We buy workshop equipment by open tender for a state network of technical colleges. Student cells with a small lathe or mill need a six-axis industrial robot arm to load and unload parts.

1. We need 400 arms a year. Any arm must fit any cell.
2. The arm carries 6 kg at the tool face, gripper included. Starts and stops load that face with up to 3 g of the payload, about 177 N, downward or sideways.
3. Reach is 990 mm nominal, from the base's turning axis to the wrist centre.
4. The base swings through at least 300°. The base, shoulder and elbow turn at 130°/s or more, the wrist axes at 200°/s or more.
5. Grippers come under another contract, so the tool face follows ISO 9409-1-40-4-M6.
6. Our floor plates are fixed: 15 mm thick, with four M12 threads right through on a 200 mm square, and two 8 mm locating pins at (70, −108) and (−70, 108) from its middle.
7. Mass without gripper is at most 65 kg, for the college hoists. With the forearm level above the base, the arm passes under a guard beam 1,100 mm above the plate.
8. The drives sit in a separate cabinet fed with 220 V AC. The arm joins it through one plug-in connection at the rear.
9. When power fails, the loaded arm holds any position. When power returns, it knows where it is.
10. If control fails, something solid must still end the base's swing.
11. The air carries dust and coolant splash. Nothing may hang outside the arm beyond the elbow, where it enters the machine.
12. College technicians must be able to change any motor with hand tools and put the arm back exactly where it stood.
13. The maker is a foundry and machine shop with one assembly team. It has no steel moulds or dies for large parts.

## Design

**Torque at full stretch**

The reach fixes the links. I put the shoulder 55 mm ahead of the base axis and 357 mm above the plate, make the upper arm 405 mm, and set the forearm axis 145 mm above the elbow with the wrist centre 509 mm ahead. Stretched out, that is 55 + 405 + √(145² + 509²) = 989 mm. With the forearm level, the highest point is 357 + 405 + 145 + 76 = 983 mm.

The worst static case is the whole arm held out level. I estimate 6.2 kg for the upper arm, 9.5 for the elbow, 6.4 for the forearm and 2.9 for the wrist. The shoulder (J2) then holds (6.2 × 0.18 + 9.5 × 0.43 + 6.4 × 0.78 + 2.9 × 0.98 + 6 × 1.06) × 9.81 = 190 N m. With each lever 0.405 m shorter and the upper arm left out, the elbow (J3) holds about 81 N m. The wrist tilt (J5) holds (6 × 0.13 + 2.9 × 0.045) × 9.81 = 9 N m, and so does the forearm roll (J4) when the wrist is bent square.

For J2 I first try a 400 W servo of 1.27 N m. At 80% efficiency it needs 190 / (1.27 × 0.8) = 187:1, and at 3,000 rpm that leaves 96°/s, short of 130. A 750 W servo of 2.39 N m through 121:1 gives 231 N m and 148°/s. The 400 W motor suits J3, but at 81:1 it gives 1.27 × 81 × 0.8 = 82 N m, with almost nothing over. At 101:1 the reducer's own 100 N m becomes the limit, at 178°/s.

The base (J1) lifts nothing. A sideways 177 N at the tool asks 177 × 1.119 = 198 N m, and a 750 W motor through 81:1 peaks at 464 N m and turns at 222°/s. J4, J5 and J6 each take a 100 W motor of 0.32 N m. At 70% efficiency the first two run through 80:1 for at least 17 N m and 225°/s, the last through 50:1 for 11 N m and 360°/s. With 177 N at the tool face, J5 sees 177 × 0.13 + 1.3 = 24 N m, and its reducer bears 39 at start and stop.

J1 to J3 get cycloidal reducers and the wrist axes strain-wave units, all bought with main bearings that carry the next link. J4's bearing carries the whole forearm overhung: (6 × 0.49 + 6.4 × 0.22 + 2.9 × 0.40) × 9.81 = 54 N m at rest, about 160 at 3 g, and it bears 187.

**Leads through turning joints**

Nothing may hang beyond the elbow and the base swings far, so the leads decide where the J1 and J4 motors go. A J1 motor on the base axis would be simplest, but the harness would then have to wrap round the outside through 340°. I stand the motor 58.5 mm off the axis and drive a hollow 36:1 reducer through gears of 36 and 81 teeth. A stainless tube of 26 mm bore leads the harness up the middle. J4 is hollow in the same way: its motor sits below and beside the axis, behind a toothed belt on pulleys of 20 and 32 teeth.

J5 and J6 could be driven from the elbow by shafts inside the forearm. Moving two 0.7 kg motors back some 0.4 m would save about 1.4 × 0.4 × 9.81 = 5.5 N m at J3. The shafts would have to run one inside the other through J4's 21 mm bore and add bevel gears with their backlash, so the motors stay in the wrist. J5's lies across the carrier behind a belt, and J6's stands on its own axis in the tilting body. The J5 reducer carries one side of that body, a 25 mm bearing the other. Its outer ring can slide 0.6 mm, so the reducer alone locates the body.

At J2 and J3 the harness loops outside in a 36 mm fabric sleeve, clamped in the upper arm's two recesses. The four wrist leads part at connectors 12 mm across, small enough to pass the J4 sleeve one after another. Motor and encoder connectors are keyed apart.

**Castings, joints and a stop that bends**

The upper arm is single-sided and bolts to the two reducer outputs. A fork would need a second bearing at each joint, and the reducers already carry the tilt. Milled from a block of 161 × 548 × 110 mm, the arm would start at 26 kg, and most of that would end as chips. At 400 a year without steel moulds, sand casting in A356 suits it and the other large links: base, turret, elbow housing, J3 cover, forearm tube, wrist carrier and wrist body. General walls are about 7 mm with 1.2° of draft, and machined faces get 3 mm of stock on most castings. Collars and motor flanges are turned from 6061, the flat lids above the base are laser-cut from 3 mm aluminium, and the tool flange is turned from C45.

At each joint a round pilot centres the link and screw friction carries the torque; at all but J4 a pin sets the angle. At J2, sixteen M5 screws at some 10 kN each on a 50 mm radius hold 16 × 10,000 × 0.12 × 0.05 = 960 N m, and the reducer's limit is 610. The pressure under their heads, about 300 MPa on cast aluminium, is too much: A356-T6 yields at about 200. Hardened washers 10 mm across bring it to about 180, and need wider counterbores.

A lug on the turret meets a steel block on the base half a degree past ±170°. The drive's peak puts 464 / 0.12 = 3.9 kN on the 13 × 20 mm blade, 32 mm above its foot: 3,870 × 32 / 563 = 220 MPa, which is elastic in S355. In a runaway the blade bends and is renewed.

**Building and mending it**

The J1 reducer and gear wheel are bolted under the turret and lowered into the base, and the J1 motor goes in from below. The harness is fed up before the J2 drive closes the turret. Upper arm, elbow, collar, tube and a bench-built wrist follow. Lids carry no leads, apart from the rear panel with the connector and batteries, and that lead has slack to tilt the panel out. After a motor change, facing tick marks at five joints and a pin hole at J5 show which turn of the motor belongs to the joint's zero. Two lithium cells keep the encoders' turn counts, and one can be changed while the other holds.

**Against the brief**

- Volume and interchange: interchange is met by design, as every arm has the same interfaces. Patterns and jigs suit 400 a year, but that is nearly two arms a working day for one team, whose hours are still to be worked out.
- Payload and 3 g: the joint torques are met for a load at the tool face: J2 sees 128 + 177 × 1.06 = 316 N m of 610, J3 42 + 177 × 0.655 = 158 of 250. The links' own inertia comes on top, and must be worked out before the controller's accelerations are set. Of the main bearings, only J4's has a tilt rating to check against; the others are to be confirmed with the suppliers. A long gripper uses up J5's margin first.
- Reach: 989 mm, which is 990 to the nearest ten.
- Swing and speed: met, with 340° against 300°; the slowest main axis turns at 148°/s against 130 and the slowest wrist axis at 225 against 200.
- Tool face: met, with four M6 on a 40 mm circle, a 25 mm recess and a 6 mm pin hole.
- Floor plate: met, with 14 mm holes on the 200 mm square, and a reamed 8 mm hole and a slot for the pins. Were both holes round, a few hundredths of error over 257 mm would keep an arm off its plate. The slot points at the hole and gives its pin 0.3 mm each way.
- Mass and height: met. My planning figure is 50 kg; the pieces add up to about 55, against 65. Parked height is 983 mm, against 1,100.
- Cabinet and connection: met, with one latched connector for 220 V drives.
- Holding: met by calculation. The J2 brake holds 3.2 × 121 = 387 N m against 190, J3's 151 against 81, and J4's and J5's 48 against 9. J4 and J5 are held through their belts, so a broken belt frees that axis. At the motor's peak a belt pulls 3 × 0.32 / 0.016 = 60 N; its maker must confirm a life at that pull, and it must be changed well before.
- Position after power loss: met while one cell is good. At 0.3 mA its 8.5 Ah last about 28,000 hours without power.
- Solid stop: J1 has one that stays elastic at the drive's peak; stopping a runaway is to be tested. The other joints have none and rely on the controller.
- Dust and splash: to be tested. Eight gaskets seal the lids, but the plate under the base has none. There is no depth for one, so its edge gets a bead of sealant, renewed whenever the plate has been off.
- Nothing hanging beyond the elbow: met; the harness enters the elbow housing through a gland and stays inside from there.
- Motor changes: missed for now. Every motor comes out with hand tools, but its brake goes with it, so the links beyond must be propped first. J1's comes out downward, so the arm must be unbolted. The locating pins bring it back. How closely each joint's zero returns is to be tested, once the motors' maker has confirmed how closely each encoder is set to its shaft key. A bolted prop for the links, and a wide, open stand that the arm is bolted to upright while the J1 motor is out, must be worked out and supplied.

Three more weak spots stay open. The single-sided arm gives more than a fork would; I estimate 1 mm of sag at the tool, which the controller must correct. At J2's limits the upper arm clears the harness sleeve by about 5 mm and the turret by about 4, to be checked on the first arm; if either rubs, J2's range must shrink. The turret's thick ring at the J2 seat is the hardest place to cast sound, so the first casting is X-rayed there.

The prop and the stand are still missing from the model that follows. I will not release it for making until the threads that the prop needs in the castings, and J2's washers and counterbores, are in it, nor hand over an arm without the prop, the stand and a known belt life.

design.py (build123d, millimetres) builds the pieces and their assembly, and ends with product, the parts list, where each made piece names the folder of its shop programs. Its other words: bodies: what moves as one, the first standing still; joins: how the copies of a body hold; joints: a tree, each at 0 in the pose drawn; couples: gears, screws, belts and cables; cables: drawn only; order: each copy with the way it comes from, and how far; show: about six seconds of the product at work; stands: false if it is held, hung or bolted down; mounted: what a wall, door or bench holds; part_of: the larger machine; yearly: how many are made in a year; spec: the ratings, loads, sizes and flows of such a product; drives: what moves each axis; tools: tool points with their payload. Part 1 of 4:

FILE: design.py
"""Six-axis industrial arm: 6 kg payload, 990 mm reach, drives in a cabinet of their own."""
import functools
import math

from build123d import *


# ---------------------------------------------------------------- axes
J2_X, J2_Z = 55, 357  # shoulder axis, from the middle of the mounting face
UPPER, RISE, FORE, HAND = 405, 145, 509, 130  # J2 to J3, J3 up to J4, on to the wrist centre, on to the flange
PAYLOAD = 6  # kg

# ---------------------------------------------------------------- shop practice
STOCK = 3  # on machined faces of castings
DRAFT = 1.2
SLOPE = math.tan(math.radians(DRAFT))
WALL = 7
PLAY, FINE_PLAY = 0.04, 0.02  # comes off every pilot; off those that centre a motor
LEAD_IN = 0.5
DOWEL_PLAY, DOWEL_FLOAT = 0.02, 0.6  # a dowel's slot is so much wider than the dowel, and so much longer than wide
DIAMOND = dict(head=7, nose=4, land=1, play=0.01, shank=4, shank_l=6)  # the J2 and J3 dowels are diamond pins, DIN 6321 C 6 x 7: head g6, shank n6, both in H7 holes
PITCH = {3: 0.5, 4: 0.7, 5: 0.8, 6: 1, 8: 1.25, 10: 1.5, 12: 1.75, 36: 1.5}
CLEARANCE = {3: 3.4, 4: 4.5, 5: 5.5, 6: 6.6, 8: 9, 10: 11, 12: 14}
COUNTERBORE = {3: 6.5, 4: 8, 5: 10, 6: 11, 8: 15, 12: 20}
CAP_HEAD = {3: (5.5, 2.5), 4: (7, 3), 5: (8.5, 4), 6: (10, 5), 8: (13, 6), 10: (16, 8), 12: (18, 10)}  # ISO 4762: across, key
POINT = 140  # carbide drills
CORD, GROOVE_W, GROOVE_DEPTH, SMALL_RING, LARGE_RING = 2, 2.7, 1.5, 52, 72  # O-rings in face grooves
LID, GASKET, SQUEEZED = 3, 1, 0.85
WASHER, SPRING_WASHER = (4.3, 9, 0.8), (4.1, 7.6, 0.9)  # M4: ISO 7089 and DIN 127
TOOTHED_WASHER = {3: (3.2, 6, 0.4), 4: (4.3, 8, 0.5)}  # DIN 6798 A: it bites through the paint, and earths a lid
TERMINAL_T = 0.8
SEAL_T, BONDED_SEAL = 1, {4: (4.5, 7), 6: (6.7, 11), 8: (8.7, 14)}  # under screws whose holes lead into grease or out of doors
TAPER_PLUG, TAPER_PITCH = 8, 1  # DIN 906, as long as it is thick
PIPE_D, PIPE_BORE, PIPE_STUD, GROMMET = 10, 3, 8, (14, 18, 2)  # grease pipes, and their grommets: hole, flange, its thickness
# Two plates face each other across each joint but J5, which has a pin hole. Their ticks meet at the joint's zero, and so tell the encoder which turn of the motor it is in.
ZERO_PLATE, J6_ZERO_PLATE, ZERO_T, TICK = (18, 10), (12, 5), 1, (0.15, 0.3)  # along the seam and across it; the tick's width and depth
FLAT_W, FLAT_R = 13, 6  # of the cut that leaves a flat for a plate

# ---------------------------------------------------------------- bought drives, all
# Servo motors: face, corner, length with brake and encoder, pilot, bolt circle, screw, its hole, shaft, shaft length, key, flange, plug height, screws;
# the screw in the end of the shaft, its length, and how much of the reducer's input it grips.
MOTOR_750 = dict(face=80, corner=7, length=135, pilot=70, pcd=90, screw=5, hole=6, shaft=19, out=35, key=6, flange=8, plug=13, n=4, end=6, end_l=20, grip=10)
MOTOR_400 = dict(face=60, corner=5, length=120, pilot=50, pcd=70, screw=4, hole=4.5, shaft=14, out=30, key=5, flange=7, plug=11, n=4, end=5, end_l=16, grip=6)
MOTOR_100 = dict(face=40, corner=3, length=109, pilot=30, pcd=46, screw=4, hole=4.5, shaft=8, out=25, key=3, flange=5, plug=7, n=2, end=3, end_l=8, grip=2)
PILOT_H = 2.5
# Reducers, along z from their seat: flange, its thickness, bolt circle, screws; body and its depth; output, its height, bolt circle, screws.
R1 = dict(flange=170, thick=28, pcd=148, screw=8, body=146, out=124, high=55, out_pcd=96, out_n=8, out_screw=8, dowel=8, bore=32, input=54, input_pcd=44, input_low=7)
R2 = dict(flange=145, thick=12, pcd=135, n=12, screw=6, body=124, deep=34, nose=122, out=112, high=28, out_pcd=100, out_n=16, out_screw=5, rear_pcd=106, port_pcd=102, port_turn=90, pipe=180, dowel=6, plate=14, ring=LARGE_RING, motor=MOTOR_750)
R3 = dict(flange=112, thick=10, pcd=102, n=12, screw=4, body=92, deep=24, nose=92, out=86, high=24, out_pcd=76, out_n=16, out_screw=4, rear_pcd=79, port_pcd=75, port_turn=0, pipe=150, dowel=6, plate=14, ring=SMALL_RING, motor=MOTOR_400)
R4 = dict(flange=95, thick=8, pcd=84, n=12, screw=3, body=74, deep=25.5, nose=74, out=62, high=19, out_pcd=46, out_n=8, out_screw=4, out_thread=6, bore=21, shaft=26, input=34, input_pcd=27.5, input_low=31.5)
R5 = dict(flange=74, thick=15, pcd=67, n=8, screw=3, nose=54, out=45, high=15, out_pcd=34, out_n=8, out_screw=3, dowel=3, input=32, input_pcd=25.5, input_low=18)  # J5 and J6
INPUT_N = 6  # screws in the input end of the J1, J4 and J5 reducers
SPIGOT = 3  # depth of the centring recesses
MODULE, PINION_TEETH, WHEEL_TEETH, BACKLASH = 1, 36, 81, 0.06  # J1 spur stage
J1_RATIO, J2_RATIO, J3_RATIO, WAVE_RATIO = 36, 121, 101, 50
J1_TORQUE, J2_TORQUE, J3_TORQUE, J4_TORQUE, WRIST_TORQUE = (200, 500), (245, 610), (100, 250), (25, 56), (17, 39)  # what the reducers bear: rated, and at start and stop
J4_MOMENT = 187  # N m of tilt that the J4 reducer's bearing bears; the forearm and the payload ask 161 at 3 g
BELT_PITCH, BELT_W, BELT_BACK, BELT_LAND = 5, 9, 1.17, 0.57  # HTD 5M
SMALL_TEETH, LARGE_TEETH, J4_BELT_TEETH, J5_BELT_TEETH = 20, 32, 45, 72
TOOTH_W, TOOTH_DEPTH, TOOTH_TIP_R, PULLEY_FACE, PULLEY_RIM = 3.2, 2.2, 0.5, 10.5, 1.5  # HTD 5M grooves
PULLEY_HUB_D, PULLEY_HUB_L, PULLEY_RECESS, PULLEY_WEB, PULLEY_BORE = 22, 6.5, 2, 5, 19
J5_PULLEY_WEB, J5_INPUT_FLANGE = 5.6, 2.6  # the J5 input's flange is tapped through; the screws end inside it, clear of the case behind


def belt_centres(teeth):
    r1, r2 = (n * BELT_PITCH / (2 * math.pi) for n in (SMALL_TEETH, LARGE_TEETH))
    b = teeth * BELT_PITCH - math.pi * (r1 + r2)
    return (b + math.sqrt(b * b - 8 * (r2 - r1) ** 2)) / 4


GEAR_CENTRES = MODULE * (PINION_TEETH + WHEEL_TEETH) / 2
J4_CENTRES, J5_CENTRES = belt_centres(J4_BELT_TEETH), belt_centres(J5_BELT_TEETH)

# ---------------------------------------------------------------- base
FOOT, FOOT_H, FOOT_R, FOOT_HOLES, FOOT_GRIP = 240, 20, 20, 200, 15
FOOT_RELIEF, FOOT_RELIEF_H = 120, 2  # the foot stands on its corners and under the box
FOOT_PIN, FOOT_PIN_AT = 8, (70, -108)  # a hole and a slot, corner to corner, for the locating pins of the floor plate
CELL_PLATE = 15  # the foot bolts go so far into the cell's floor plate, which is not part of the robot
BARREL_R, BASE_H = 114.5, 218
BOX_X, BOX_HALF, BOX_H, BOX_R = -184, 81, 195, 28
J1_MOTOR_Z, PAN_Z, J1_SEAT_Z, DECK = 143, 157, 180, 12
PAN_R, PINION_HOLE, J1_RING, TUBE_D, TUBE_BORE = 46, 42, 162, 30, 26
J1_SEAL, J1_RECESS, J1_OUTPUT_RING, J1_SPOT, J1_CASE_HOLE = (TUBE_D, 40, 7), PILOT_H + 0.05, 110, 2, 8.4
J1_INLET_Z, J1_INLET_TURN, J1_OUTLET_Z, J1_OUTLET_TURN, J1_WAY, J1_WAY_PCD = 152, 12, 249, 135, 5, 72  # grease goes in under the pinion, up through the reducer and out through the turret
STOP_R, STOP_Z, STOP_T, STOP_BLADE, STOP_H, STOP_ROOT = 127, 190, 20, 13, 56, 4
STOP_FOOT, STOP_FOOT_H, STOP_SCREW, STOP_HOLES, STOP_PAD_H, BUFFER_H, BUFFER_T = 62, 12, 10, 42, 28, 26, 3
SOCKET_Z, SOCKET_CUT, SOCKET_HOLES = 50, (82, 35), (103, 32)  # size 16B heavy-duty connector
PANEL_SCREW_Y, PANEL_SCREW_Z = 71, (14, 90, 165)
PANEL_T, RATING_PLATE = 4, (56, 88, 0.5)
BASE_LID_R, BASE_LID_T, BASE_LID_SUNK, BASE_LID_PCD, BASE_LID_EAR = 115, 2, 4.5, 238, 18

# ---------------------------------------------------------------- turret
SKIRT_Z, TURRET_DECK_Z, TURRET_BOSS_R = BASE_H + 1, 263, 68
HUMP_X, HUMP_Z, HUMP_R, HUMP_Y, HUMP_BLEND = -104, 346, 34, 78, 8
J2_SEAT_Y, J2_END_Y, J2_HOUSING_R, J2_RING_Y = -20, 182, 81, 16
J2_TAPER = math.tan(math.radians(2.2))  # a degree more than the draft, so that its end goes into the jaws
J2_LID_PCD, J2_OPENING_R = 134, 61
GLAND_AT, GLAND_BOSS_D, GLAND_THREAD, GLAND_BORE, GLAND_L, GLAND_GRIP = (-77, -22, 295), 64, 36, 30, 28, 11
GLAND_SEAT = 56
LOOP_BUNDLE_D = 16  # the bundle in the glands and the outside loops, without the J2 leads
LUG_R, LUG_W, LUG_Z = 128, 20, (222, 246)
LUG_BACKING, OUTLET_RIB = (13, 50), 16  # inside the skirt
FEED_WALL = 17  # the front wall over the lug, through which the gate feeds the J2 seat's ring

# ---------------------------------------------------------------- upper arm, from the J2 axis
ARM_R2, ARM_R3, FLANK_R = 80.5, 62.5, 830
ARM_BACK_Y, ARM_CROWN_Y, CROWN_R = -65.5, -130, 720
RELIEF_Z, RELIEF_R, RELIEF_W, RELIEF_H = 95, 340, 8, 14  # a bevel on both back edges, where they pass the turret's rim and the harness
RECESS_2, RECESS_3 = (72, 83, 33), (55.5, 52, 30)  # radius at the axis, distance to the small end, its radius
FLOOR_2, FLOOR_3, CHANNEL_Y = -62, -67, -72.5
FLANK_WALL = 14  # the harness channel follows the flanks, so that they are evenly thick from hub to hub
J3_SEAT_Y = -30
ARM_BOSS_D, ARM_BOSS_X, ARM_BOSS_Z, ARM_BOSS_Y, ARM_BOSS_STOCK = 23, 25, (141, 296), -130, 1.6
GROOVE_R, GROOVE_SINK = 13, 4
CLAMP_X, CLAMP_Y, CLAMP_Z, CLAMP_REACH, SLEEVE_D = -6, -92.5, (66, 345), 26, 36

# ---------------------------------------------------------------- elbow, from the J3 axis
ELBOW_REAR, ELBOW_FRONT, ELBOW_HALF, ELBOW_HIGH, ELBOW_BEVEL = -71, 140, 62.5, (69, 62), 10
WEDGE = [(-67, 88), (98, 88), (55, -64), (-64, -64)]
WEDGE_R, WEDGE_Y, WEDGE_RIM_Y, J3_COVER_H = 14, -8, 66, 69
J3_COVER_SCREWS, J3_COVER_GRIP, J3_COVER_WALL = [(-56, 77), (83, 77), (47, -53), (-53, -53)], 10, 4.5
PAD_X, PAD_W, PAD_L, PAD_Z, PAD_HOLES = (-34, 63), 14, 74, RISE + 76, 50
ELBOW_GLAND_AT = (19, -67, RISE)
ELBOW_LID_SCREWS = (90, 124)
J4_SEAT_X, J4_WALL_X, J4_PLATE_X, PLATE_T = 135, 117, 84, 4
J4_MOTOR_Y = J4_CENTRES / math.sqrt(2)  # as far below the axis as beside it
J4_PILLARS = [(47, 0), (0, -47)]
RIM_STOCK = 6  # on the wedge's rim, by which the jaws hold the casting at first
HATCH_X, HATCH_Y, HATCH_Z, HATCH, HATCH_WINDOW, HATCH_SCREWS = 85, 64, RISE - 9, (70, 86), (46, 62), (56, 72)  # the J4 belt is tried through it, on the far side

# ---------------------------------------------------------------- forearm
COLLAR_D, COLLAR_X, COLLAR_PCD, COLLAR_N, COLLAR_SPIGOT = 122, (ELBOW_FRONT + 1, 163), 109, 12, 80
TUBE_R, TUBE_FLANGE, TUBE_L, TUBE_NOSE, TUBE_SPIGOT = 48.5, 13, 172, 8, 66
FLUTES, FLUTE_PCD, FLUTE_R, FLUTE_FLOOR = 8, 84, 13, 36.5
TUBE_CORE = 70  # at the rear flange; the wall round it feeds the ribs between the flutes as they freeze
SLEEVE_OD, SLEEVE_ID, SLEEVE_FLARE = 20, 17.5, (0.4, 0.7)  # its rear mouth is flared where it turns against the leads

# ---------------------------------------------------------------- wrist, from the wrist centre
NECK_X = COLLAR_X[1] + TUBE_L - FORE
BAY_X, BAY_HIGH = (-159, -80), 52.5
OVAL_L, OVAL_R, FORK_HALF, CHEEK_Y, WEB_Y = 115, 50.5, 39, 78, 48
OVAL_ROOM_R, COVER_R, COVER_SCREW_R, COVER_SCREW_SPAN = 43, 47, 42.5, 56
EYE_X, EYE_R, EYE_Y, EYE_T, ZERO_PIN_R = 51.5, 7, -44, 8, 53.5
BODY_X, BODY_Y, BODY_TOP, BODY_LOW, BODY_R = 39, 36, 50, -83, 40
BODY_ROOM, BODY_LID_SCREWS = (32, -26, 30), (66, 60)
J6_PLATE, J6_PLATE_D, J6_PLATE_PCD, J6_PLATE_TURN, J6_BORE, J6_RING, FLANGE_RING = 6, 56, 50, 15, 60, 33, 23
RING_GAP = 0.3  # the ring clamps the J6 reducer, and stays off the body
RING_D, RING_FLANGE_D, RING_FLANGE_T, RING_L = 60, 77, 7, 34
FLANGE_D, FLANGE_T, FLANGE_HUB = 54, 12, 42
TOOL_PCD, TOOL_RECESS, TOOL_SCREW, TOOL_SPIGOT, TOOL_STEP = 40, 25, 6, 50, 6  # ISO 9409-1-40-4-M6: holes, recess H7 and spigot h8
J6_SEAL = (FLANGE_HUB, 55, 7)
STUB_FLANGE, STUB_T, STUB_PCD, STUB_SPIGOT, STUB_BORE, CAP_SPIGOT, CAP_T = 58, 5, 50, 43, 18, 60, 8
BEARING, BEARING_FLOAT = (25, 37, 7), 0.6  # sealed 6805; its outer ring slides, so that the reducer alone locates J5

# ---------------------------------------------------------------- brackets and cable anchors, all
SHELF_Z, SHELF, SHELF_T, SHELF_LIP, SHELF_BEND = 100, (62, 116), 3, 24, 3  # battery bracket
SHELF_SCREW_Y, SHELF_SCREW_Z = 12, 16
CELL_D, CELL_L, CELL_X, CELL_Y, CELL_REACH = 26, 50, 33, 34, 19  # ER26500
STRAP, STRAP_SCREW_Y, STRAP_CLIP_X, STRAP_OFF, BUNDLE_D = (86, 30), 6, 76, 30, 19  # harness bracket; the bundle lies so far off its middle, and is so thick when it is squeezed
CLIP_Z, BUNDLE_Z = (SHELF_T + d / 2 + 1 for d in (CELL_D, BUNDLE_D))
INLINE_D, INLINE = 12, (-36, -9, 18)  # a connector for each wrist lead, slim enough to pass J1, J4 and J5 with the other leads; from its clip: rear end, joint, front end
INLINE_CLIP_D, INLINE_REACH, INLINE_LUG_AT = 29, 21, (-36, 9, RISE + 50)  # four lie behind the elbow lid
SADDLE_Z, SADDLE_H, TIE_BORE, TIE_W, TIE_T, MOTOR_TIE_Z = 27, 9, 12.4, 4.8, 1.3, -105
LEAD_CLIP_D, LEAD_CLIP_REACH, LEAD_CLIP_AT, BUSH_GRIP = 2 * INLINE_D, 18, (-74, WEB_Y + 1.5, -9), 8  # two lie under the far oval cover

# ---------------------------------------------------------------- frames: z points out of the face that a part sits on
UP, DOWN, NEAR, FAR, FRONT, REAR = (0, 0, 1), (0, 0, -1), (0, -1, 0), (0, 1, 0), (1, 0, 0), (-1, 0, 0)
LOW = (Align.CENTER, Align.CENTER, Align.MIN)


def frame(way, x=0, y=0, z=0):
    return Plane((x, y, z), x_dir=(0, 1, 0) if way[0] else (1, 0, 0), z_dir=way).location


def lift(places, z):
    return [p * Pos(0, 0, z) for p in places] if isinstance(places, list) else places * Pos(0, 0, z)


def flip(places, z=0):
    return [flip(p, z) for p in places] if isinstance(places, list) else places * Pos(0, 0, z) * Rot(180, 0, 0)


def ring(at, pcd, n, start=0):
    return [at * Rot(0, 0, start + 360 * k / n) * Pos(pcd / 2, 0, 0) for k in range(n)]


def grid(at, w, h):
    return [at * Pos(i * w / 2, j * h / 2, 0) for i, j in ((1, 1), (-1, 1), (-1, -1), (1, -1))]


HERE = Location()
BASE, SHOULDER = Pos(0, 0, CELL_PLATE), Pos(J2_X, 0, J2_Z)
ARM = BASE * SHOULDER
ELBOW = ARM * Pos(0, 0, UPPER)
WRIST = ELBOW * Pos(FORE, 0, RISE)
J1 = frame(UP, z=J1_SEAT_Z)  # in the base
J1_MOTOR = frame(UP, GEAR_CENTRES, 0, J1_MOTOR_Z)
J2 = frame(NEAR, y=J2_SEAT_Y)  # in the arm
J3 = frame(NEAR, y=J3_SEAT_Y)  # in the elbow
J4 = frame(FRONT, J4_SEAT_X, 0, RISE)
J4_MOTOR = frame(FRONT, J4_PLATE_X - PLATE_T, J4_MOTOR_Y, RISE - J4_MOTOR_Y)
TUBE = frame(FRONT, COLLAR_X[1], 0, RISE)
J5 = frame(FAR, y=-WEB_Y)  # in the wrist
J5_MOTOR = frame(NEAR, -J5_CENTRES, -WEB_Y, 0)
STUB = frame(FAR, y=BODY_Y)
J6 = frame(DOWN, z=BODY_LOW)


# ---------------------------------------------------------------- features
# Every machined feature is also entered in FEATURES, the tree that the programs are written from.
FEATURES = []


def spun(profile, at=HERE):
    """A body of revolution about z from (r, z) corners; a third number rounds that corner."""
    with BuildPart() as part:
        with BuildSketch(Plane.XZ) as half:
            Polygon(*[p[:2] for p in profile], align=None)
            for p in profile:
                if len(p) > 2:
                    fillet(half.vertices().sort_by_distance((p[0], p[1], 0))[0], p[2])
        revolve(axis=Axis.Z)
    return at * part.part


def rod(at, d, z0, z1, taper=0):
    """A round body from z0 to z1 that loses taper on its radius for each mm."""
    return spun([(0, z0), (d / 2, z0), (d / 2 - taper * abs(z1 - z0), z1), (0, z1)], at)


def slab(shape, at, z0, z1, taper=0):
    """A flat outline drawn out from z0 to z1, with draft."""
    with BuildPart() as part:
        extrude(shape.faces(), amount=abs(z1 - z0), taper=taper)
        if part.part.center().Z * (z1 - z0) < 0:
            mirror(about=Plane.XY, mode=Mode.REPLACE)
    return lift(at, z0) * part.part


def rounded(w, h, r, x=0, y=0):
    with BuildSketch() as shape:
        with Locations((x, y)):
            RectangleRounded(w, h, r) if r else Rectangle(w, h)
    return shape.sketch


def cut(kind, places, tool, **sizes):
    places = places if isinstance(places, list) else [places]
    add([p * tool for p in places], mode=Mode.SUBTRACT)
    FEATURES.append(dict(kind=kind, places=places, **sizes))


def point(d):
    return d / 2 / math.tan(math.radians(POINT / 2))


def faced(at):
    cut("face", at, rod(HERE, 900, 0, 20))


def bored(at, d, depth, above=STOCK + 1, lead=LEAD_IN, fit=True):
    """A round seat with a flat floor and a lead-in; it also clears what stands above its mouth."""
    mouth = [(d / 2, -lead), (d / 2 + lead, 0), (d / 2 + lead, 0.01), (d / 2, 0.01)] if lead else []
    cut("bore", at, spun([(0, -depth), (d / 2, -depth), *mouth, (d / 2, above), (0, above)]), d=d, depth=depth, above=above, lead=lead, fit=fit)


def levelled(at, d, above=STOCK + 1):
    bored(at, d, 0, above, lead=0, fit=False)


def pocketed(at, w, h, r, depth, above=STOCK + 1):
    cut("pocket", at, slab(rounded(w, h, r), HERE, -depth, above), w=w, h=h, r=r, depth=depth, above=above)


def grooved(at, bore):
    inner, outer = bore / 2, bore / 2 + GROOVE_W
    cut("groove", at, spun([(inner, 0), (inner, -GROOVE_DEPTH), (outer, -GROOVE_DEPTH), (outer, 0)]), d=bore)


def drilled(places, d, depth, above=0):
    cut("drill", places, spun([(0, above), (d / 2, above), (d / 2, -depth), (0, -depth - point(d))]), d=d, depth=depth, above=above)


def sunk(places, d, depth, above=0):
    cut("sink", places, rod(HERE, d, -depth, above), d=d, depth=depth, above=above)


def reamed(places, d, depth):
    small = d - 0.2
    cut("ream", places, spun([(0, 0), (d / 2, 0), (d / 2, -depth), (small / 2, -depth), (small / 2, -depth - 1), (0, -depth - 1 - point(small))]), d=d, depth=depth, pilot=small, drill=depth + 1)


def slotted(places, d, depth):
    """Takes a dowel beside a pilot. The slot lies along y and points at the pilot, so the dowel sets the angle only"""
    with BuildSketch() as slot:
        SlotCenterToCenter(DOWEL_FLOAT, d + DOWEL_PLAY, rotation=90)
    drilled(places, d - 0.2, depth + 1)
    cut("slot", places, slab(slot.sketch, HERE, -depth, 0), w=d + DOWEL_PLAY, run=DOWEL_FLOAT, depth=depth)


def tapped(places, m, depth, pitch=None, deep=None):
    pitch = pitch or PITCH[m]
    core, deep = round((m - pitch) * 10 + 0.01) / 10, deep or depth + 2 * pitch
    cut("tap", places, spun([(0, 0), (m / 2, 0), (m / 2, -depth), (core / 2, -depth), (core / 2, -deep), (0, -deep - point(core))]), d=m, depth=depth, pilot=core, drill=deep, pitch=pitch)


def ported(at, deep):
    """A grease way, tapped for a taper plug."""
    tapped(at, TAPER_PLUG, TAPER_PLUG + 3, TAPER_PITCH, deep)


def flatted(at, plate=ZERO_PLATE):
    """A flat on a round rim or a boss, cut with the side of an end mill: the frame lies at the flat's near end, and its x points out of the flat."""
    pocketed(at * Pos(FLAT_W / 2, 0, 0), FLAT_W, plate[0] + 2 + 2 * FLAT_R, FLAT_R, plate[1] + 1, above=0.02)


def fine_tapped(at, m, depth):
    cut("fine tap", at, rod(HERE, m, -depth, 0), d=m, depth=depth, pilot=m - PITCH[m])


def drafted(shape, at, z0, z1):
    """An outline that lies in the parting, drawn out to both sides."""
    return slab(shape, at, 0, z0, DRAFT) + slab(shape, at, 0, z1, DRAFT)


def blended(a, b, radius, keep=lambda edge: True):
    """Two bodies, with a fillet where they meet."""
    both = a + b
    on = lambda edge, part: part.shell().distance_to(edge @ 0.43) < 1e-3
    return both.solid().fillet(radius, [e for e in both.edges() if keep(e) and on(e, a) and on(e, b)])


def outline(corners, r=0):
    with BuildSketch() as shape:
        Polygon(*[p[:2] for p in corners], align=None)
        for p in corners:
            if r or len(p) > 2:
                fillet(shape.vertices().sort_by_distance((p[0], p[1], 0))[0], p[2] if len(p) > 2 else r)
    return shape.sketch


def oval(r):
    with BuildSketch() as shape:
        with Locations((-OVAL_L / 2, 0)):
            SlotCenterToCenter(OVAL_L, 2 * r)
    return shape.sketch


SIDE = frame(NEAR)  # outlines in x and z; it is drawn out toward -y


# ---------------------------------------------------------------- hole patterns that two pieces share
def joint_dowel(at, pcd):
    return [at * Pos(0, pcd / 2, 0)]


def motor_holes(at, m):
    return ring(at, m["pcd"], m["n"], 45)


def case_holes(at, r):
    return ring(at, r["pcd"], r["n"], 180 / r["n"])


def output_holes(at, r):
    return ring(lift(at, r["high"]), r["out_pcd"], r["out_n"], 180 / r["out_n"])


def output_dowel(at, r):
    return joint_dowel(lift(at, r["high"]), r["out_pcd"])


def lip_holes(at, y):
    return [at * frame(FRONT, 0, s * y, SHELF_SCREW_Z) for s in (-1, 1)]


FOOT_BOLTS = grid(frame(UP, z=FOOT_GRIP), FOOT_HOLES, FOOT_HOLES)
J1_CASE_HOLES = ring(J1, R1["pcd"], 8)[1:]  # the pinion takes the place of the eighth
J1_MOTOR_HOLES = motor_holes(flip(J1_MOTOR), MOTOR_750)
EARTH = frame(DOWN, -40, 0, J1_MOTOR_Z)
FOOT_PINS = [frame(DOWN, s * FOOT_PIN_AT[0], s * FOOT_PIN_AT[1]) * Rot(0, 0, math.degrees(math.atan(FOOT_PIN_AT[0] / FOOT_PIN_AT[1]))) for s in (-1, 1)]  # y lies along the line through both
J1_INLET = Rot(0, 0, J1_INLET_TURN) * frame(FRONT, BARREL_R + (BASE_H - J1_INLET_Z) * SLOPE + 0.1, 0, J1_INLET_Z)
J1_OUTLET = Rot(0, 0, J1_OUTLET_TURN) * frame(FRONT, BARREL_R, 0, J1_OUTLET_Z)
FIXTURE_HOLES = ring(frame(UP, z=J1_SEAT_Z + SPIGOT + 2), 192, 3, 60)  # for the screws of the milling fixture, plugged afterwards
BASE_STRAP = Plane((BUNDLE_Z, -STRAP_OFF, J1_MOTOR_Z), x_dir=DOWN, z_dir=REAR).location
INLINE_LUG = frame(REAR, *INLINE_LUG_AT)
BASE_LID = frame(DOWN, z=BASE_LID_SUNK)
BASE_LID_HOLES = ring(BASE_LID, BASE_LID_PCD, 4, 45)
STOP = frame(UP, -STOP_R, 0, STOP_Z)
STOP_SCREWS = [STOP * Pos(0, s * STOP_HOLES / 2, 0) for s in (-1, 1)]
PANEL = frame(REAR, BOX_X)
PANEL_HOLES = [frame(REAR, BOX_X, s * PANEL_SCREW_Y, z) for z in PANEL_SCREW_Z for s in (-1, 1)]
J2_LID = frame(FAR, J2_X, J2_END_Y, J2_Z)
TURRET_GLAND, ELBOW_GLAND = frame(NEAR, *GLAND_AT), frame(NEAR, *ELBOW_GLAND_AT)
ARM_BOSSES = [frame(NEAR, s * ARM_BOSS_X, ARM_BOSS_Y, z) for z in ARM_BOSS_Z for s in (-1, 1)]
ARM_DRAINS = [frame(NEAR, s * 10, CHANNEL_Y, z) for z in (106, 334) for s in (-1, 1)]  # they also take the screws of the milling fixture
CLAMP_SEATS = [frame(NEAR, CLAMP_X + CLAMP_REACH, CLAMP_Y + 1, z) for z in CLAMP_Z]
ARM_EARTH = frame(NEAR, 20, CHANNEL_Y + 0.5, 82)
ELBOW_LID = frame(REAR, ELBOW_REAR, 0, RISE)
J3_COVER, HATCH_SEAT = frame(NEAR, y=WEDGE_RIM_Y), frame(FAR, HATCH_X, HATCH_Y, HATCH_Z)
J3_COVER_HOLES = [frame(FAR, x, WEDGE_RIM_Y, z) for x, z in J3_COVER_SCREWS]
J4_PLATE_HOLES = [frame(REAR, J4_PLATE_X, y, RISE + z) for y, z in J4_PILLARS]
J5_PLATE_HOLES = [J5_MOTOR * Pos(14, s * 29, 0) for s in (-1, 1)]
OVAL_SCREWS = [(COVER_SCREW_R, 0), (-OVAL_L - COVER_SCREW_R, 0), *[(-OVAL_L / 2 + i * COVER_SCREW_SPAN / 2, j * COVER_SCREW_R) for i in (-1, 1) for j in (-1, 1)]]
CHEEKS = [frame(NEAR, y=-CHEEK_Y), frame(FAR, y=CHEEK_Y)]
NECK = frame(FRONT, NECK_X)
ANCHOR_X = BAY_X[0] + 10
ANCHOR, SADDLE = frame(UP, ANCHOR_X, 0, BAY_HIGH + 1.5), frame(UP, ANCHOR_X, 0, SADDLE_Z)
LEAD_CLIP_SEAT = frame(FAR, *LEAD_CLIP_AT)
BODY_LID = frame(UP, z=BODY_TOP)
J6_MARK_TURN = 35
FLATS = {  # for the zero plates, each in the coordinates of its piece; those at J1 and J4 lie on the far side
    "base": frame(UP, 0, BARREL_R - 2, BASE_H) * Rot(0, 0, 90),
    "skirt": frame(DOWN, 0, BARREL_R - 2, SKIRT_Z) * Rot(0, 0, -90),
    "turret": frame(NEAR, J2_X + ARM_R2 - 2.5, J2_SEAT_Y, J2_Z),
    "shoulder hub": frame(FAR, ARM_R2 - 2.5, J2_SEAT_Y - 1),
    "elbow hub": frame(FAR, ARM_R3 - 2.5, J3_SEAT_Y - 1, UPPER),
    "elbow": frame(NEAR, ARM_R3 - 2.5, J3_SEAT_Y),
    "nose": frame(FRONT, ELBOW_FRONT, COLLAR_D / 2 - 1, RISE),
    "collar": frame(DOWN, COLLAR_D / 2 - 1, 0, COLLAR_X[0] - COLLAR_X[1]),
    "ring": Rot(0, 0, J6_MARK_TURN) * Pos(RING_D / 2 - 0.8, 0, RING_L),
    "flange": Rot(0, 0, J6_MARK_TURN) * frame(DOWN, FLANGE_D / 2 - 0.8, 0, HAND + BODY_LOW - FLANGE_T),
}


def grease_ports(r, z):
    """The reducer's fill and drain ports lie in its rear face, beside the motor; pipes lead from them through flange and lid."""
    return flip(ring(Pos(0, 0, z), r["port_pcd"], 2, r["port_turn"]))


def flute_holes(at):
    return ring(at, FLUTE_PCD, FLUTES, 180 / FLUTES)


# ---------------------------------------------------------------- base: sand casting, parted at the mounting face
def box_outline(inset=0, low=0):
    """The connector box seen from behind."""
    half, top, r = BOX_HALF - inset, BOX_H - inset, BOX_R - inset
    return outline([(-half + low * SLOPE, low), (half - low * SLOPE, low), (half - top * SLOPE, top, r), (-half + top * SLOPE, top, r)])


def barrel(z0, z1, inset=0):
    return rod(HERE, 2 * (BARREL_R - inset + (BASE_H - z0) * SLOPE), z0, z1, SLOPE)


@functools.cache
def base_skin():
    flare = BARREL_R + (BASE_H - FOOT_H) * SLOPE - 0.6
    with BuildPart() as foot:
        add(spun([(0, -STOCK), (FOOT, -STOCK), (FOOT, FOOT_H), (flare, FOOT_H, 10), (flare - 1, FOOT_H + 20), (0, FOOT_H + 20)]))
        add(slab(rounded(FOOT + 2, FOOT + 2, FOOT_R), HERE, -STOCK, 2 * FOOT_H + 1, DRAFT), mode=Mode.INTERSECT)
    with BuildPart() as skin:
        box = slab(box_outline(low=-STOCK), frame(FRONT), BOX_X - STOCK, -40)
        add(blended(barrel(-STOCK, BASE_H + STOCK), box, 6, lambda e: e.center().Z > 0))
        add(foot.part)
    return skin.part


@functools.cache
def base_room():
    """Motor room and connector box, under the deck"""
    pad = MOTOR_750["face"] + 4
    with BuildPart() as box:
        add(slab(box_outline(WALL, WALL), frame(FRONT), BOX_X + 16, -50))
        fillet(box.edges().filter_by(lambda e: e.center().X < -51), 3)
        add(slab(box_outline(17, 17), frame(FRONT), BOX_X - STOCK - 1, BOX_X + 17))
        add(barrel(J1_SEAT_Z - DECK - 8, BASE_H, -2), mode=Mode.SUBTRACT)
    with BuildPart() as room:
        add(barrel(-STOCK - 1, J1_SEAT_Z - DECK, WALL))
        fillet(room.edges().group_by(Axis.Z)[-1], 5)
        add(box.part)
        add(slab(rounded(STOP_T + 8, STOP_FOOT + 6, 8, 2), STOP, -STOP_PAD_H, 1), mode=Mode.SUBTRACT)
        add(rod(HERE, 2 * (PAN_R + WALL), J1_MOTOR_Z - STOCK, J1_SEAT_Z), mode=Mode.SUBTRACT)
        add(slab(rounded(BARREL_R, pad, 0, BARREL_R / 2 + 10), HERE, J1_MOTOR_Z - STOCK, J1_SEAT_Z), mode=Mode.SUBTRACT)
    return room.part


@functools.cache
def base_well():
    """Reducer well and gear pan, over the deck"""
    deck, r = J1_SEAT_Z + SPIGOT + 2, BARREL_R - WALL
    return spun([(0, PAN_Z + 1.5), (J1_SEAL[1] / 2 + 6, PAN_Z + 1.5), (J1_SEAL[1] / 2 + 7.5, PAN_Z), (PAN_R, PAN_Z, 3), (PAN_R + 1, deck), (r - 1, deck, 5), (r, BASE_H + STOCK + 1), (0, BASE_H + STOCK + 1)])


@functools.cache
def make_base():
    m = MOTOR_750
    with BuildPart() as base:
        add(base_skin())
        add([base_room(), base_well()], mode=Mode.SUBTRACT)
        drilled(FIXTURE_HOLES, CLEARANCE[6], DECK + SPIGOT + 3)
        faced(frame(DOWN))
        levelled(BASE_LID, 2 * BASE_LID_R + 1, above=BASE_LID_SUNK + 0.1)
        sunk(BASE_LID_HOLES, BASE_LID_EAR + 2, 0, above=BASE_LID_SUNK + 0.1)
        tapped(BASE_LID_HOLES, 4, 8)
        for turn in (-90, 0, 90):
            pocketed(Rot(0, 0, turn) * frame(DOWN, FOOT / 2 - 6), 46, FOOT_RELIEF, 10, FOOT_RELIEF_H, above=0.02)
        reamed(FOOT_PINS[0], FOOT_PIN, 10)
        slotted(FOOT_PINS[1], FOOT_PIN, 10)
        levelled(frame(DOWN, z=J1_MOTOR_Z), 212)
        bored(flip(J1_MOTOR), m["pilot"], J1_RECESS, above=0.02)
        grooved(flip(J1_MOTOR, J1_RECESS), SMALL_RING)
        tapped(J1_MOTOR_HOLES, m["screw"], 9.5)
        sunk(flip(J1_CASE_HOLES, -DECK), COUNTERBORE[R1["screw"]], J1_SPOT, above=1)
        tapped(EARTH, 4, 8)
        tapped(lip_holes(BASE_STRAP, STRAP_SCREW_Y), 3, 6.5)
        faced(frame(UP, z=BASE_H))
        levelled(lift(J1, SPIGOT), R1["flange"] + 8, above=3)
        bored(lift(J1, SPIGOT), R1["flange"], SPIGOT, above=0.02)
        grooved(J1, J1_RING)
        bored(J1 * Pos(GEAR_CENTRES, 0, 0), PINION_HOLE, J1_SEAT_Z - J1_MOTOR_Z - 1, above=0.02, lead=0, fit=False)
        levelled(frame(UP, z=PAN_Z - 0.5), R1["input_pcd"] + 12, above=3)
        bored(frame(UP, z=PAN_Z - 0.5), J1_SEAL[1], J1_SEAL[2], above=0.02)
        bored(frame(UP, z=PAN_Z - 0.5 - J1_SEAL[2]), TUBE_D + 2, 8, above=0.02, lead=0, fit=False)
        drilled(J1_CASE_HOLES, J1_CASE_HOLE, DECK + 1)
        sunk(FOOT_BOLTS, 22, 0, above=8)
        drilled(flip(FOOT_BOLTS, -FOOT_GRIP), CLEARANCE[12], FOOT_H)
        pocketed(STOP, STOP_T + 0.6, STOP_FOOT + 14, 7, 0, above=BOX_H - STOP_Z + 6)
        tapped(STOP_SCREWS, STOP_SCREW, 20.5)
        flatted(FLATS["base"])
        ported(J1_INLET, 45)
        faced(PANEL)
        tapped(PANEL_HOLES, 4, 10)
    return base.part


# ---------------------------------------------------------------- turret: sand casting, parted at y = 0
J2_AXIS = SHOULDER * frame(FAR)  # z is y


def tower(inset, y0, y1, low):
    """The hump that carries the motor housing and leads the harness to its gland."""
    top = HUMP_Z - inset
    side = outline([(HUMP_X - 12 + inset, low), (BARREL_R + 9, low), (BARREL_R + 9, top), (HUMP_X + inset, top, HUMP_R - inset)])
    with BuildSketch() as plan:
        Circle(BARREL_R - 1 - inset)
        add(rounded(300, y1 - y0, 0, 0, (y0 + y1) / 2), mode=Mode.INTERSECT)
        fillet(plan.vertices().group_by(Axis.Y)[-1], 40 - inset)
    with BuildPart() as part:
        add(drafted(side, SIDE, -y1 - 2, 2 - y0))
        add(slab(plan.sketch, HERE, low + 3, top + 5), mode=Mode.INTERSECT)
    return part.part


def gland_boss(inset, low):
    x, r = GLAND_AT[0], GLAND_BOSS_D / 2 - inset
    return outline([(x - r, low, 4), (x + r, low, 4), (x + r, GLAND_AT[2] + r, r - 0.5), (x - r, GLAND_AT[2] + r, r - 0.5)])


@functools.cache
def turret_skin():
    low, r = SKIRT_Z - STOCK, J2_HOUSING_R
    near, far = J2_SEAT_Y - STOCK, J2_END_Y + STOCK
    housing = spun([(0, near), (r + near * SLOPE, near), (r, 0), (r - far * J2_TAPER, far), (0, far)], J2_AXIS)
    hump = tower(0, J2_SEAT_Y + 1, HUMP_Y, TURRET_DECK_Z - 20)
    with BuildPart() as skin:
        add(spun([(0, low), (BARREL_R, low), (BARREL_R, TURRET_DECK_Z, 8), (0, TURRET_DECK_Z + 6)]))
        add(blended(hump, housing, HUMP_BLEND, lambda e: (e @ 0.5).Y > J2_SEAT_Y + 2))
        add(drafted(gland_boss(0, TURRET_DECK_Z - 8), SIDE, -1, 2 - GLAND_AT[1]))
        add(drafted(rounded(LUG_R - 100, LUG_Z[1] - LUG_Z[0], 3, (LUG_R + 100) / 2, sum(LUG_Z) / 2), SIDE, -LUG_W / 2, LUG_W / 2))
    return skin.part


@functools.cache
def turret_room():
    """Motor room and harness way; where they meet, the core follows the outside's blend and keeps the wall even"""
    r, far, cored = J2_HOUSING_R - WALL, J2_END_Y - 15, R2["body"] / 2 - STOCK
    taper = far * J2_TAPER / (far - J2_RING_Y - 1)
    housing = rod(J2_AXIS, 2 * (r + (J2_RING_Y + 1 - J2_SEAT_Y) * taper), J2_SEAT_Y, far - WALL, taper)
    with BuildPart() as room:
        add(tower(WALL, J2_SEAT_Y + 1 + WALL, HUMP_Y - WALL, TURRET_DECK_Z - 3))
        fillet(room.faces().sort_by(Axis.Z)[0].edges(), 3)
        add(blended(room.part, housing, HUMP_BLEND + WALL, lambda e: (e @ 0.5).Y > 0) & rod(J2_AXIS, 2 * BARREL_R, J2_RING_Y + WALL, far))
        add(slab(gland_boss(WALL, TURRET_DECK_Z + 0.5), SIDE, 0, -GLAND_AT[1] - GLAND_GRIP))
        add(rod(J2_AXIS, 2 * J2_HOUSING_R - 3, J2_SEAT_Y, J2_RING_Y), mode=Mode.SUBTRACT)
        add(slab(rounded(2 * FEED_WALL, J2_RING_Y - J2_SEAT_Y, 4, BARREL_R - 1, (J2_RING_Y + J2_SEAT_Y) / 2), HERE, SKIRT_Z, J2_Z), mode=Mode.SUBTRACT)
        add(spun([(0, J2_SEAT_Y - STOCK - 1), (cored, J2_SEAT_Y - STOCK - 1), (cored, J2_RING_Y + 1), (r, J2_RING_Y + 1, 4), (r - far * J2_TAPER, far, 3), (J2_OPENING_R, far), (J2_OPENING_R, J2_END_Y + STOCK + 1), (0, J2_END_Y + STOCK + 1)], J2_AXIS))
    return room.part


@functools.cache
def turret_hollow():
    """Under the deck: a hub for the guide tube, a ring for the J1 reducer's screws, a rib for the grease outlet and a backing for the lug"""
    low, r, top, face = SKIRT_Z - STOCK - 1, BARREL_R - WALL, TURRET_DECK_Z - WALL, J1_SEAT_Z + R1["high"] - SPIGOT - 2
    ring_r, hub_r, cored = R1["out_pcd"] / 2 - R1["out_screw"], TUBE_D / 2 + WALL, TUBE_D / 2 - 3.5
    with BuildPart() as hollow:
        add(spun([(0, low), (r, low), (r - 1, top, 5), (TURRET_BOSS_R + 1, top, 5), (TURRET_BOSS_R, face), (ring_r, face), (ring_r - 1, top, 5), (hub_r + 1, top, 5), (hub_r, face), (cored, face), (cored, TURRET_DECK_Z), (0, TURRET_DECK_Z)]))
        add(slab(rounded(OUTLET_RIB, 2 * OUTLET_RIB, 7, 0, OUTLET_RIB / 2), J1_OUTLET, TURRET_BOSS_R - 4 - BARREL_R, 0), mode=Mode.SUBTRACT)
        add(slab(rounded(2 * LUG_BACKING[0], LUG_BACKING[1], 4, r), HERE, low + 1, top + 1), mode=Mode.SUBTRACT)
    return hollow.part


@functools.cache
def make_turret():
    output, seat = flip(J1, R1["high"]), SHOULDER * J2
    with BuildPart() as turret:
        add(turret_skin())
        add([turret_room(), turret_hollow()], mode=Mode.SUBTRACT)
        faced(frame(DOWN, z=SKIRT_Z))
        levelled(lift(output, SPIGOT), 2 * TURRET_BOSS_R + 4, above=3)
        bored(lift(output, SPIGOT), R1["out"], SPIGOT, above=0.02)
        grooved(output, J1_OUTPUT_RING)
        bored(output, TUBE_D + 4, SPIGOT, above=0.02, lead=0, fit=False)
        bored(lift(output, -SPIGOT), TUBE_D, TURRET_DECK_Z - J1_SEAT_Z - R1["high"], above=0.02)
        tapped(flip(output_holes(J1, R1)), R1["out_screw"], 17)
        slotted(flip(output_dowel(J1, R1)), 8, 10)
        flatted(FLATS["skirt"])
        ported(J1_OUTLET, BARREL_R - J1_WAY_PCD / 2)
        levelled(seat, 2 * J2_HOUSING_R + 3)
        bored(seat, R2["body"], J2_RING_Y - J2_SEAT_Y + 2, above=0.02)
        tapped(case_holes(seat, R2), R2["screw"], 15)
        flatted(FLATS["turret"])
        levelled(TURRET_GLAND, GLAND_SEAT, above=3)
        fine_tapped(TURRET_GLAND, GLAND_THREAD, GLAND_GRIP + 1)
        faced(J2_LID)
        tapped(ring(J2_LID, J2_LID_PCD, 6), 4, 10)
    return turret.part

# ---------------------------------------------------------------- upper arm: cored sand casting, parted at its back
def flank_centre():
    far2, far3 = ARM_R2 + FLANK_R, ARM_R3 + FLANK_R
    z = (far2**2 - far3**2 + UPPER**2) / (2 * UPPER)
    return Vector(math.sqrt(far2**2 - z**2), z)


def arm_outline(inset=0):
    """Two hubs and the hollow flanks that touch both."""
    centre, flank = flank_centre(), FLANK_R + inset
    low, high = (centre + (hub - centre).normalized() * flank for hub in (Vector(0, 0), Vector(0, UPPER)))
    with BuildSketch() as shape:
        with BuildLine():
            for s in (-1, 1):
                ThreePointArc((s * low.X, low.Y), (s * (centre.X - flank), centre.Y), (s * high.X, high.Y))
            ThreePointArc((-low.X, low.Y), (0, inset - ARM_R2), (low.X, low.Y))
            ThreePointArc((-high.X, high.Y), (0, UPPER + ARM_R3 - inset), (high.X, high.Y))
        make_face()
    return shape.sketch


def arm_reliefs():
    """Cones that are tighter than the flanks, so that the bevel runs out; they spare the hub."""
    centre, back = flank_centre(), -ARM_BACK_Y
    lean = math.asin((centre.Y - RELIEF_Z) / FLANK_R)
    axis = centre - Vector(math.cos(lean), math.sin(lean)) * (FLANK_R - RELIEF_R)
    cone = [(0, back + RELIEF_H + 1), (RELIEF_R - RELIEF_W / RELIEF_H, back + RELIEF_H + 1), (RELIEF_R + RELIEF_W, back), (RELIEF_R + RELIEF_W + 1, back - 20), (0, back - 20)]
    return [spun(cone, SIDE * Pos(s * axis.X, axis.Y, 0)) - rod(SIDE, 2 * ARM_R2 + 1, 0, -ARM_CROWN_Y) for s in (-1, 1)]


def teardrop(recess, z, way):
    large, reach, small = recess
    s = (large - small) / reach
    c = math.sqrt(1 - s * s)
    a, b = (large * c, z + way * large * s), (small * c, z + way * (reach + small * s))
    with BuildSketch() as shape:
        with BuildLine():
            ThreePointArc(a, (0, z - way * large), (-a[0], a[1]))
            ThreePointArc(b, (0, z + way * (reach + small)), (-b[0], b[1]))
            Line(a, b)
            Line((-a[0], a[1]), (-b[0], b[1]))
        make_face()
    return shape.sketch


def crown(inset=0):
    """All that lies behind the arm's bowed face."""
    return rod(frame(FRONT, 0, ARM_CROWN_Y + CROWN_R, UPPER / 2), 2 * (CROWN_R - inset), -100, 100)


J3_IN_ARM = Pos(0, 0, UPPER) * J3


@functools.cache
def arm_skin():
    back = -ARM_BACK_Y
    with BuildPart() as beam:
        add(slab(arm_outline(), SIDE, back, 2 - ARM_CROWN_Y, DRAFT))
        add(crown(), mode=Mode.INTERSECT)
        fillet(beam.faces().sort_by(Axis.Y)[0].edges(), 3)
    with BuildPart() as hubs:
        r2, r3, end2, end3 = ARM_R2 - 0.7, ARM_R3 - 0.5, -J2_SEAT_Y + 1 - STOCK, -J3_SEAT_Y + 1 - STOCK
        add(spun([(0, end2), (r2 - 0.9, end2), (r2, back - 0.5, 20), (r2 + 24, back - 0.5), (r2 + 24, back), (0, back)], SIDE))
        add(spun([(0, end3), (r3 - 0.8, end3), (r3, back - 0.5, 4), (r3 + 6, back - 0.5), (r3 + 6, back), (0, back)], Pos(0, 0, UPPER) * SIDE))
        add(slab(arm_outline(), SIDE, back, 10, DRAFT), mode=Mode.INTERSECT)
    with BuildPart() as skin:
        add([beam.part, hubs.part])
        add(arm_reliefs(), mode=Mode.SUBTRACT)
        add([spun([(0, -10), (ARM_BOSS_D / 2 + 1.5, -10), (ARM_BOSS_D / 2, ARM_BOSS_STOCK, 2), (0, ARM_BOSS_STOCK)], p) for p in ARM_BOSSES])
        middle = sum(ARM_BOSS_Z) / 2
        add(rod(Pos(0, ARM_CROWN_Y + GROOVE_SINK - GROOVE_R + 0.2, middle) * Rot(-math.degrees((middle - UPPER / 2) / CROWN_R), 0, 0), 2 * GROOVE_R, -90, 90), mode=Mode.SUBTRACT)
    return skin.part


@functools.cache
def arm_room():
    """Both recesses, and the harness channel between them."""
    with BuildPart() as channel:
        add(slab(arm_outline(FLANK_WALL), SIDE, -CHANNEL_Y, -ARM_CROWN_Y))
        add(crown(WALL + 2), mode=Mode.INTERSECT)
        add(slab(rounded(2 * ARM_R2, UPPER, 0, 0, UPPER / 2), SIDE, 0, 200), mode=Mode.INTERSECT)
        fillet(channel.edges().filter_by(lambda e: e.length > 200), 4)
    with BuildPart() as room:
        add(channel.part)
        for recess, z, way, floor in ((RECESS_2, 0, 1, FLOOR_2), (RECESS_3, UPPER, -1, FLOOR_3)):
            add(slab(teardrop(recess, z, way), SIDE, -CHANNEL_Y - 0.5, 10 - ARM_CROWN_Y))
            add(spun([(0, -floor), (recess[0] - 6, -floor, 3), (recess[0] - 1.5, -CHANNEL_Y), (0, -CHANNEL_Y)], Pos(0, 0, z) * SIDE))
        add([rod(p, 13, CLAMP_Y - FLOOR_2, 1.5, SLOPE) for p in CLAMP_SEATS], mode=Mode.SUBTRACT)
    return room.part


def arm_cups():
    """The rooms for the reducers' noses, as cored"""
    return [spun([(0, -STOCK), (r["flange"] / 2 - 1, -STOCK), (r["flange"] / 2 - 2, r["high"] - SPIGOT - 2, 3), (0, r["high"] - SPIGOT - 2)], at) for r, at in ((R2, J2), (R3, J3_IN_ARM))]


@functools.cache
def make_upper_arm():
    with BuildPart() as arm:
        add(arm_skin())
        add([arm_room(), *arm_cups()], mode=Mode.SUBTRACT)
        drilled(ARM_DRAINS, CLEARANCE[5], ARM_BACK_Y - CHANNEL_Y + 2)
        for r, at, floor in ((R2, J2, J2_SEAT_Y - FLOOR_2), (R3, J3_IN_ARM, J3_SEAT_Y - FLOOR_3)):
            levelled(flip(at, 1), r["flange"] + 20)
            bored(flip(at, 1), r["flange"] + 3, r["high"] - SPIGOT - 1, above=0.02, fit=False)
            bored(flip(at, r["high"] - SPIGOT), r["out"], SPIGOT, above=0.02)
            reamed(flip(output_dowel(at, r)), DIAMOND["shank"], DIAMOND["shank_l"] + 1)
            drilled(flip(output_holes(at, r)), CLEARANCE[r["out_screw"]], floor - r["high"] + 1)
            sunk(lift(output_holes(at, r), floor - r["high"]), COUNTERBORE[r["out_screw"]], r["out_screw"], above=1)
        flatted(FLATS["shoulder hub"])
        flatted(FLATS["elbow hub"])
        sunk(CLAMP_SEATS, 14, 0, above=2)
        tapped(CLAMP_SEATS, 5, 11)
        sunk(ARM_EARTH, 10, 0, above=1.5)
        tapped(ARM_EARTH, 4, 7.5)
        sunk(ARM_BOSSES, ARM_BOSS_D + 1, 0, above=2)
        tapped(ARM_BOSSES, 6, 6)
    return arm.part


# ---------------------------------------------------------------- elbow: cored sand casting, parted at y = 0
def elbow_section(x, inset=0):
    """The bevelled square of the elbow box, which grows toward the rear."""
    rear, front = ELBOW_HIGH
    h, w, b = rear + (front - rear) * (x - ELBOW_REAR) / (ELBOW_FRONT - ELBOW_REAR) - inset, ELBOW_HALF - inset, ELBOW_BEVEL - 0.4 * inset
    half = [(w - b, -h, 5), (w, b - h, 5), (w, h - b, 5), (w - b, h, 5), (0, h + w * SLOPE)]
    return outline([*half, *[(-p[0], -p[1], *p[2:]) for p in half]])


def elbow_box(x0, x1, inset=0):
    with BuildPart() as box:
        loft([(frame(FRONT, x, 0, RISE) * elbow_section(x, inset)).face() for x in (x0, x1)], ruled=True)
    return box.part


def wedge_outline(inset=0):
    with BuildSketch() as shape:
        add(outline(WEDGE, WEDGE_R))
        if inset:
            offset(amount=-inset)
    return shape.sketch


J4_AXIS = frame(FRONT, z=RISE)  # z is x


@functools.cache
def elbow_skin():
    front, r = ELBOW_FRONT + STOCK, COLLAR_D / 2 + 0.5
    with BuildPart() as skin:
        add(elbow_box(ELBOW_REAR - STOCK, front + 1))
        add(spun([(0, ELBOW_REAR - 9), (2 * r, ELBOW_REAR - 9), (2 * r, ELBOW_FRONT - 92), (r - 2, front), (0, front)], J4_AXIS), mode=Mode.INTERSECT)
        add(drafted(wedge_outline(), SIDE, -WEDGE_RIM_Y - RIM_STOCK, -WEDGE_Y))
        add(spun([(0, 0), (ARM_R3 + 0.9, 0), (ARM_R3 + 0.7, -WEDGE_Y + 1.5), (ARM_R3 - 0.3, -WEDGE_Y + 4), (ARM_R3 - 0.8, STOCK - J3_SEAT_Y), (0, STOCK - J3_SEAT_Y)], SIDE))
        add(spun([(0, -9), (GLAND_BOSS_D / 2 + 3, -9), (GLAND_BOSS_D / 2 - 1, 2, 2), (0, 2)], ELBOW_GLAND))
        add(slab(rounded(HATCH[0] + 4, HATCH[1] + 10, 9, 0, 3), HATCH_SEAT, -18, 1.8, DRAFT))
        for x in PAD_X:
            add(drafted(rounded(PAD_W + 1, 20, 0, x, PAD_Z + 2 - 10), SIDE, -PAD_L / 2, PAD_L / 2))
    return skin.part


@functools.cache
def elbow_room():
    """Rooms of the J3 and J4 drives"""
    wall = WALL - 1
    with BuildPart() as wedge:
        add(slab(wedge_outline(wall + 1), SIDE, -WEDGE_RIM_Y - RIM_STOCK - 1, -WEDGE_Y - wall - 1))
        fillet(wedge.faces().sort_by(Axis.Y)[0].edges(), 3)
        add([elbow_box(ELBOW_REAR, J4_WALL_X), *[rod(p, 17, -80, 9) for p in J3_COVER_HOLES]], mode=Mode.SUBTRACT)
    with BuildPart() as room:
        add(elbow_box(ELBOW_REAR - STOCK - 1, J4_WALL_X, wall))
        add(spun([(0, ELBOW_REAR - 9), (120, ELBOW_REAR - 9), (120, J4_WALL_X - 74), (69, J4_WALL_X + 1), (0, J4_WALL_X + 1)], J4_AXIS), mode=Mode.INTERSECT)
        add([rod(p, 14, -16, 9) for p in grid(ELBOW_LID, *ELBOW_LID_SCREWS)], mode=Mode.SUBTRACT)
        add(slab(rounded(12, 30, 5, 0, -9), INLINE_LUG, -12, 0), mode=Mode.SUBTRACT)
        add([rod(p, 13, J4_PLATE_X - J4_WALL_X - 2, 2) for p in J4_PLATE_HOLES], mode=Mode.SUBTRACT)
        add([wedge.part, slab(rounded(*HATCH_WINDOW, 10), HATCH_SEAT, -11, STOCK + 1)])
        add(slab(rounded(100, 36, 0, 15, RISE - ELBOW_HIGH[1]), SIDE, -46, -WEDGE_Y - wall - 1))
        add(rod(SIDE, R3["body"] - 2 * STOCK, -5, STOCK + 1 - J3_SEAT_Y))
        add(rod(J4_AXIS, R4["body"] - 2 * STOCK, J4_WALL_X - 5, ELBOW_FRONT + STOCK + 1))
    return room.part


@functools.cache
def make_elbow_housing():
    with BuildPart() as elbow:
        add(elbow_skin())
        add(elbow_room(), mode=Mode.SUBTRACT)
        faced(flip(J3_COVER))
        tapped(J3_COVER_HOLES, 4, 11)
        pocketed(HATCH_SEAT, HATCH[0] + 16, HATCH[1] + 8, 10, 0, above=2.2)
        tapped(grid(HATCH_SEAT, *HATCH_SCREWS), 4, 9)
        levelled(J3, 2 * ARM_R3 + 3)
        bored(J3, R3["body"], WEDGE_Y + WALL - J3_SEAT_Y + 1, above=0.02)
        tapped(case_holes(J3, R3), R3["screw"], 12)
        flatted(FLATS["elbow"])
        levelled(ELBOW_GLAND, GLAND_BOSS_D + 2, above=3)
        fine_tapped(ELBOW_GLAND, GLAND_THREAD, 13)
        faced(frame(FRONT, ELBOW_FRONT))
        bored(lift(J4, ELBOW_FRONT - J4_SEAT_X), R4["flange"] + 2, ELBOW_FRONT - J4_SEAT_X, above=0.02, fit=False)
        bored(J4, R4["body"], J4_SEAT_X - J4_WALL_X + 1, above=0.02)
        tapped(case_holes(J4, R4), R4["screw"], 9)
        flatted(FLATS["nose"])
        faced(ELBOW_LID)
        tapped(INLINE_LUG, 4, 7.5)
        tapped(grid(ELBOW_LID, *ELBOW_LID_SCREWS), 4, 10)
        sunk(J4_PLATE_HOLES, 15, 0, above=3)
        tapped(J4_PLATE_HOLES, 4, 10)
        faced(frame(UP, z=PAD_Z))
        tapped([frame(UP, x, s * PAD_HOLES / 2, PAD_Z) for x in PAD_X for s in (-1, 1)], 5, 8)
    return elbow.part


@functools.cache
def j3_cover_skin():
    with BuildPart() as skin:
        add(slab(wedge_outline(WEDGE_RIM_Y * SLOPE - 0.1), HERE, 2, -J3_COVER_H, DRAFT))
        fillet(skin.edges().group_by(Axis.Z)[0], 5)
    return skin.part


@functools.cache
def j3_cover_room():
    with BuildPart() as room:
        add(slab(wedge_outline(WEDGE_RIM_Y * SLOPE + 4), HERE, 3, J3_COVER_WALL - J3_COVER_H, DRAFT))
        fillet(room.edges().group_by(Axis.Z)[0], 3)
        add([rod(Pos(x, z, 0), 15, -J3_COVER_H, 4) for x, z in J3_COVER_SCREWS], mode=Mode.SUBTRACT)
    return room.part


@functools.cache
def make_j3_motor_cover():
    holes = [Pos(x, z, 0) for x, z in J3_COVER_SCREWS]
    with BuildPart() as cover:
        add(j3_cover_skin())
        add(j3_cover_room(), mode=Mode.SUBTRACT)
        faced(HERE)
        drilled(holes, CLEARANCE[4], J3_COVER_GRIP + 1)
        sunk(flip(holes, -J3_COVER_H), COUNTERBORE[4] + 1, J3_COVER_H - J3_COVER_GRIP, above=1)
        sunk(grease_ports(R3, -J3_COVER_H), GROMMET[1] + 2, J3_COVER_WALL - LID, above=1)
        drilled(grease_ports(R3, -J3_COVER_H), GROMMET[0], J3_COVER_WALL + 0.5)
    return cover.part
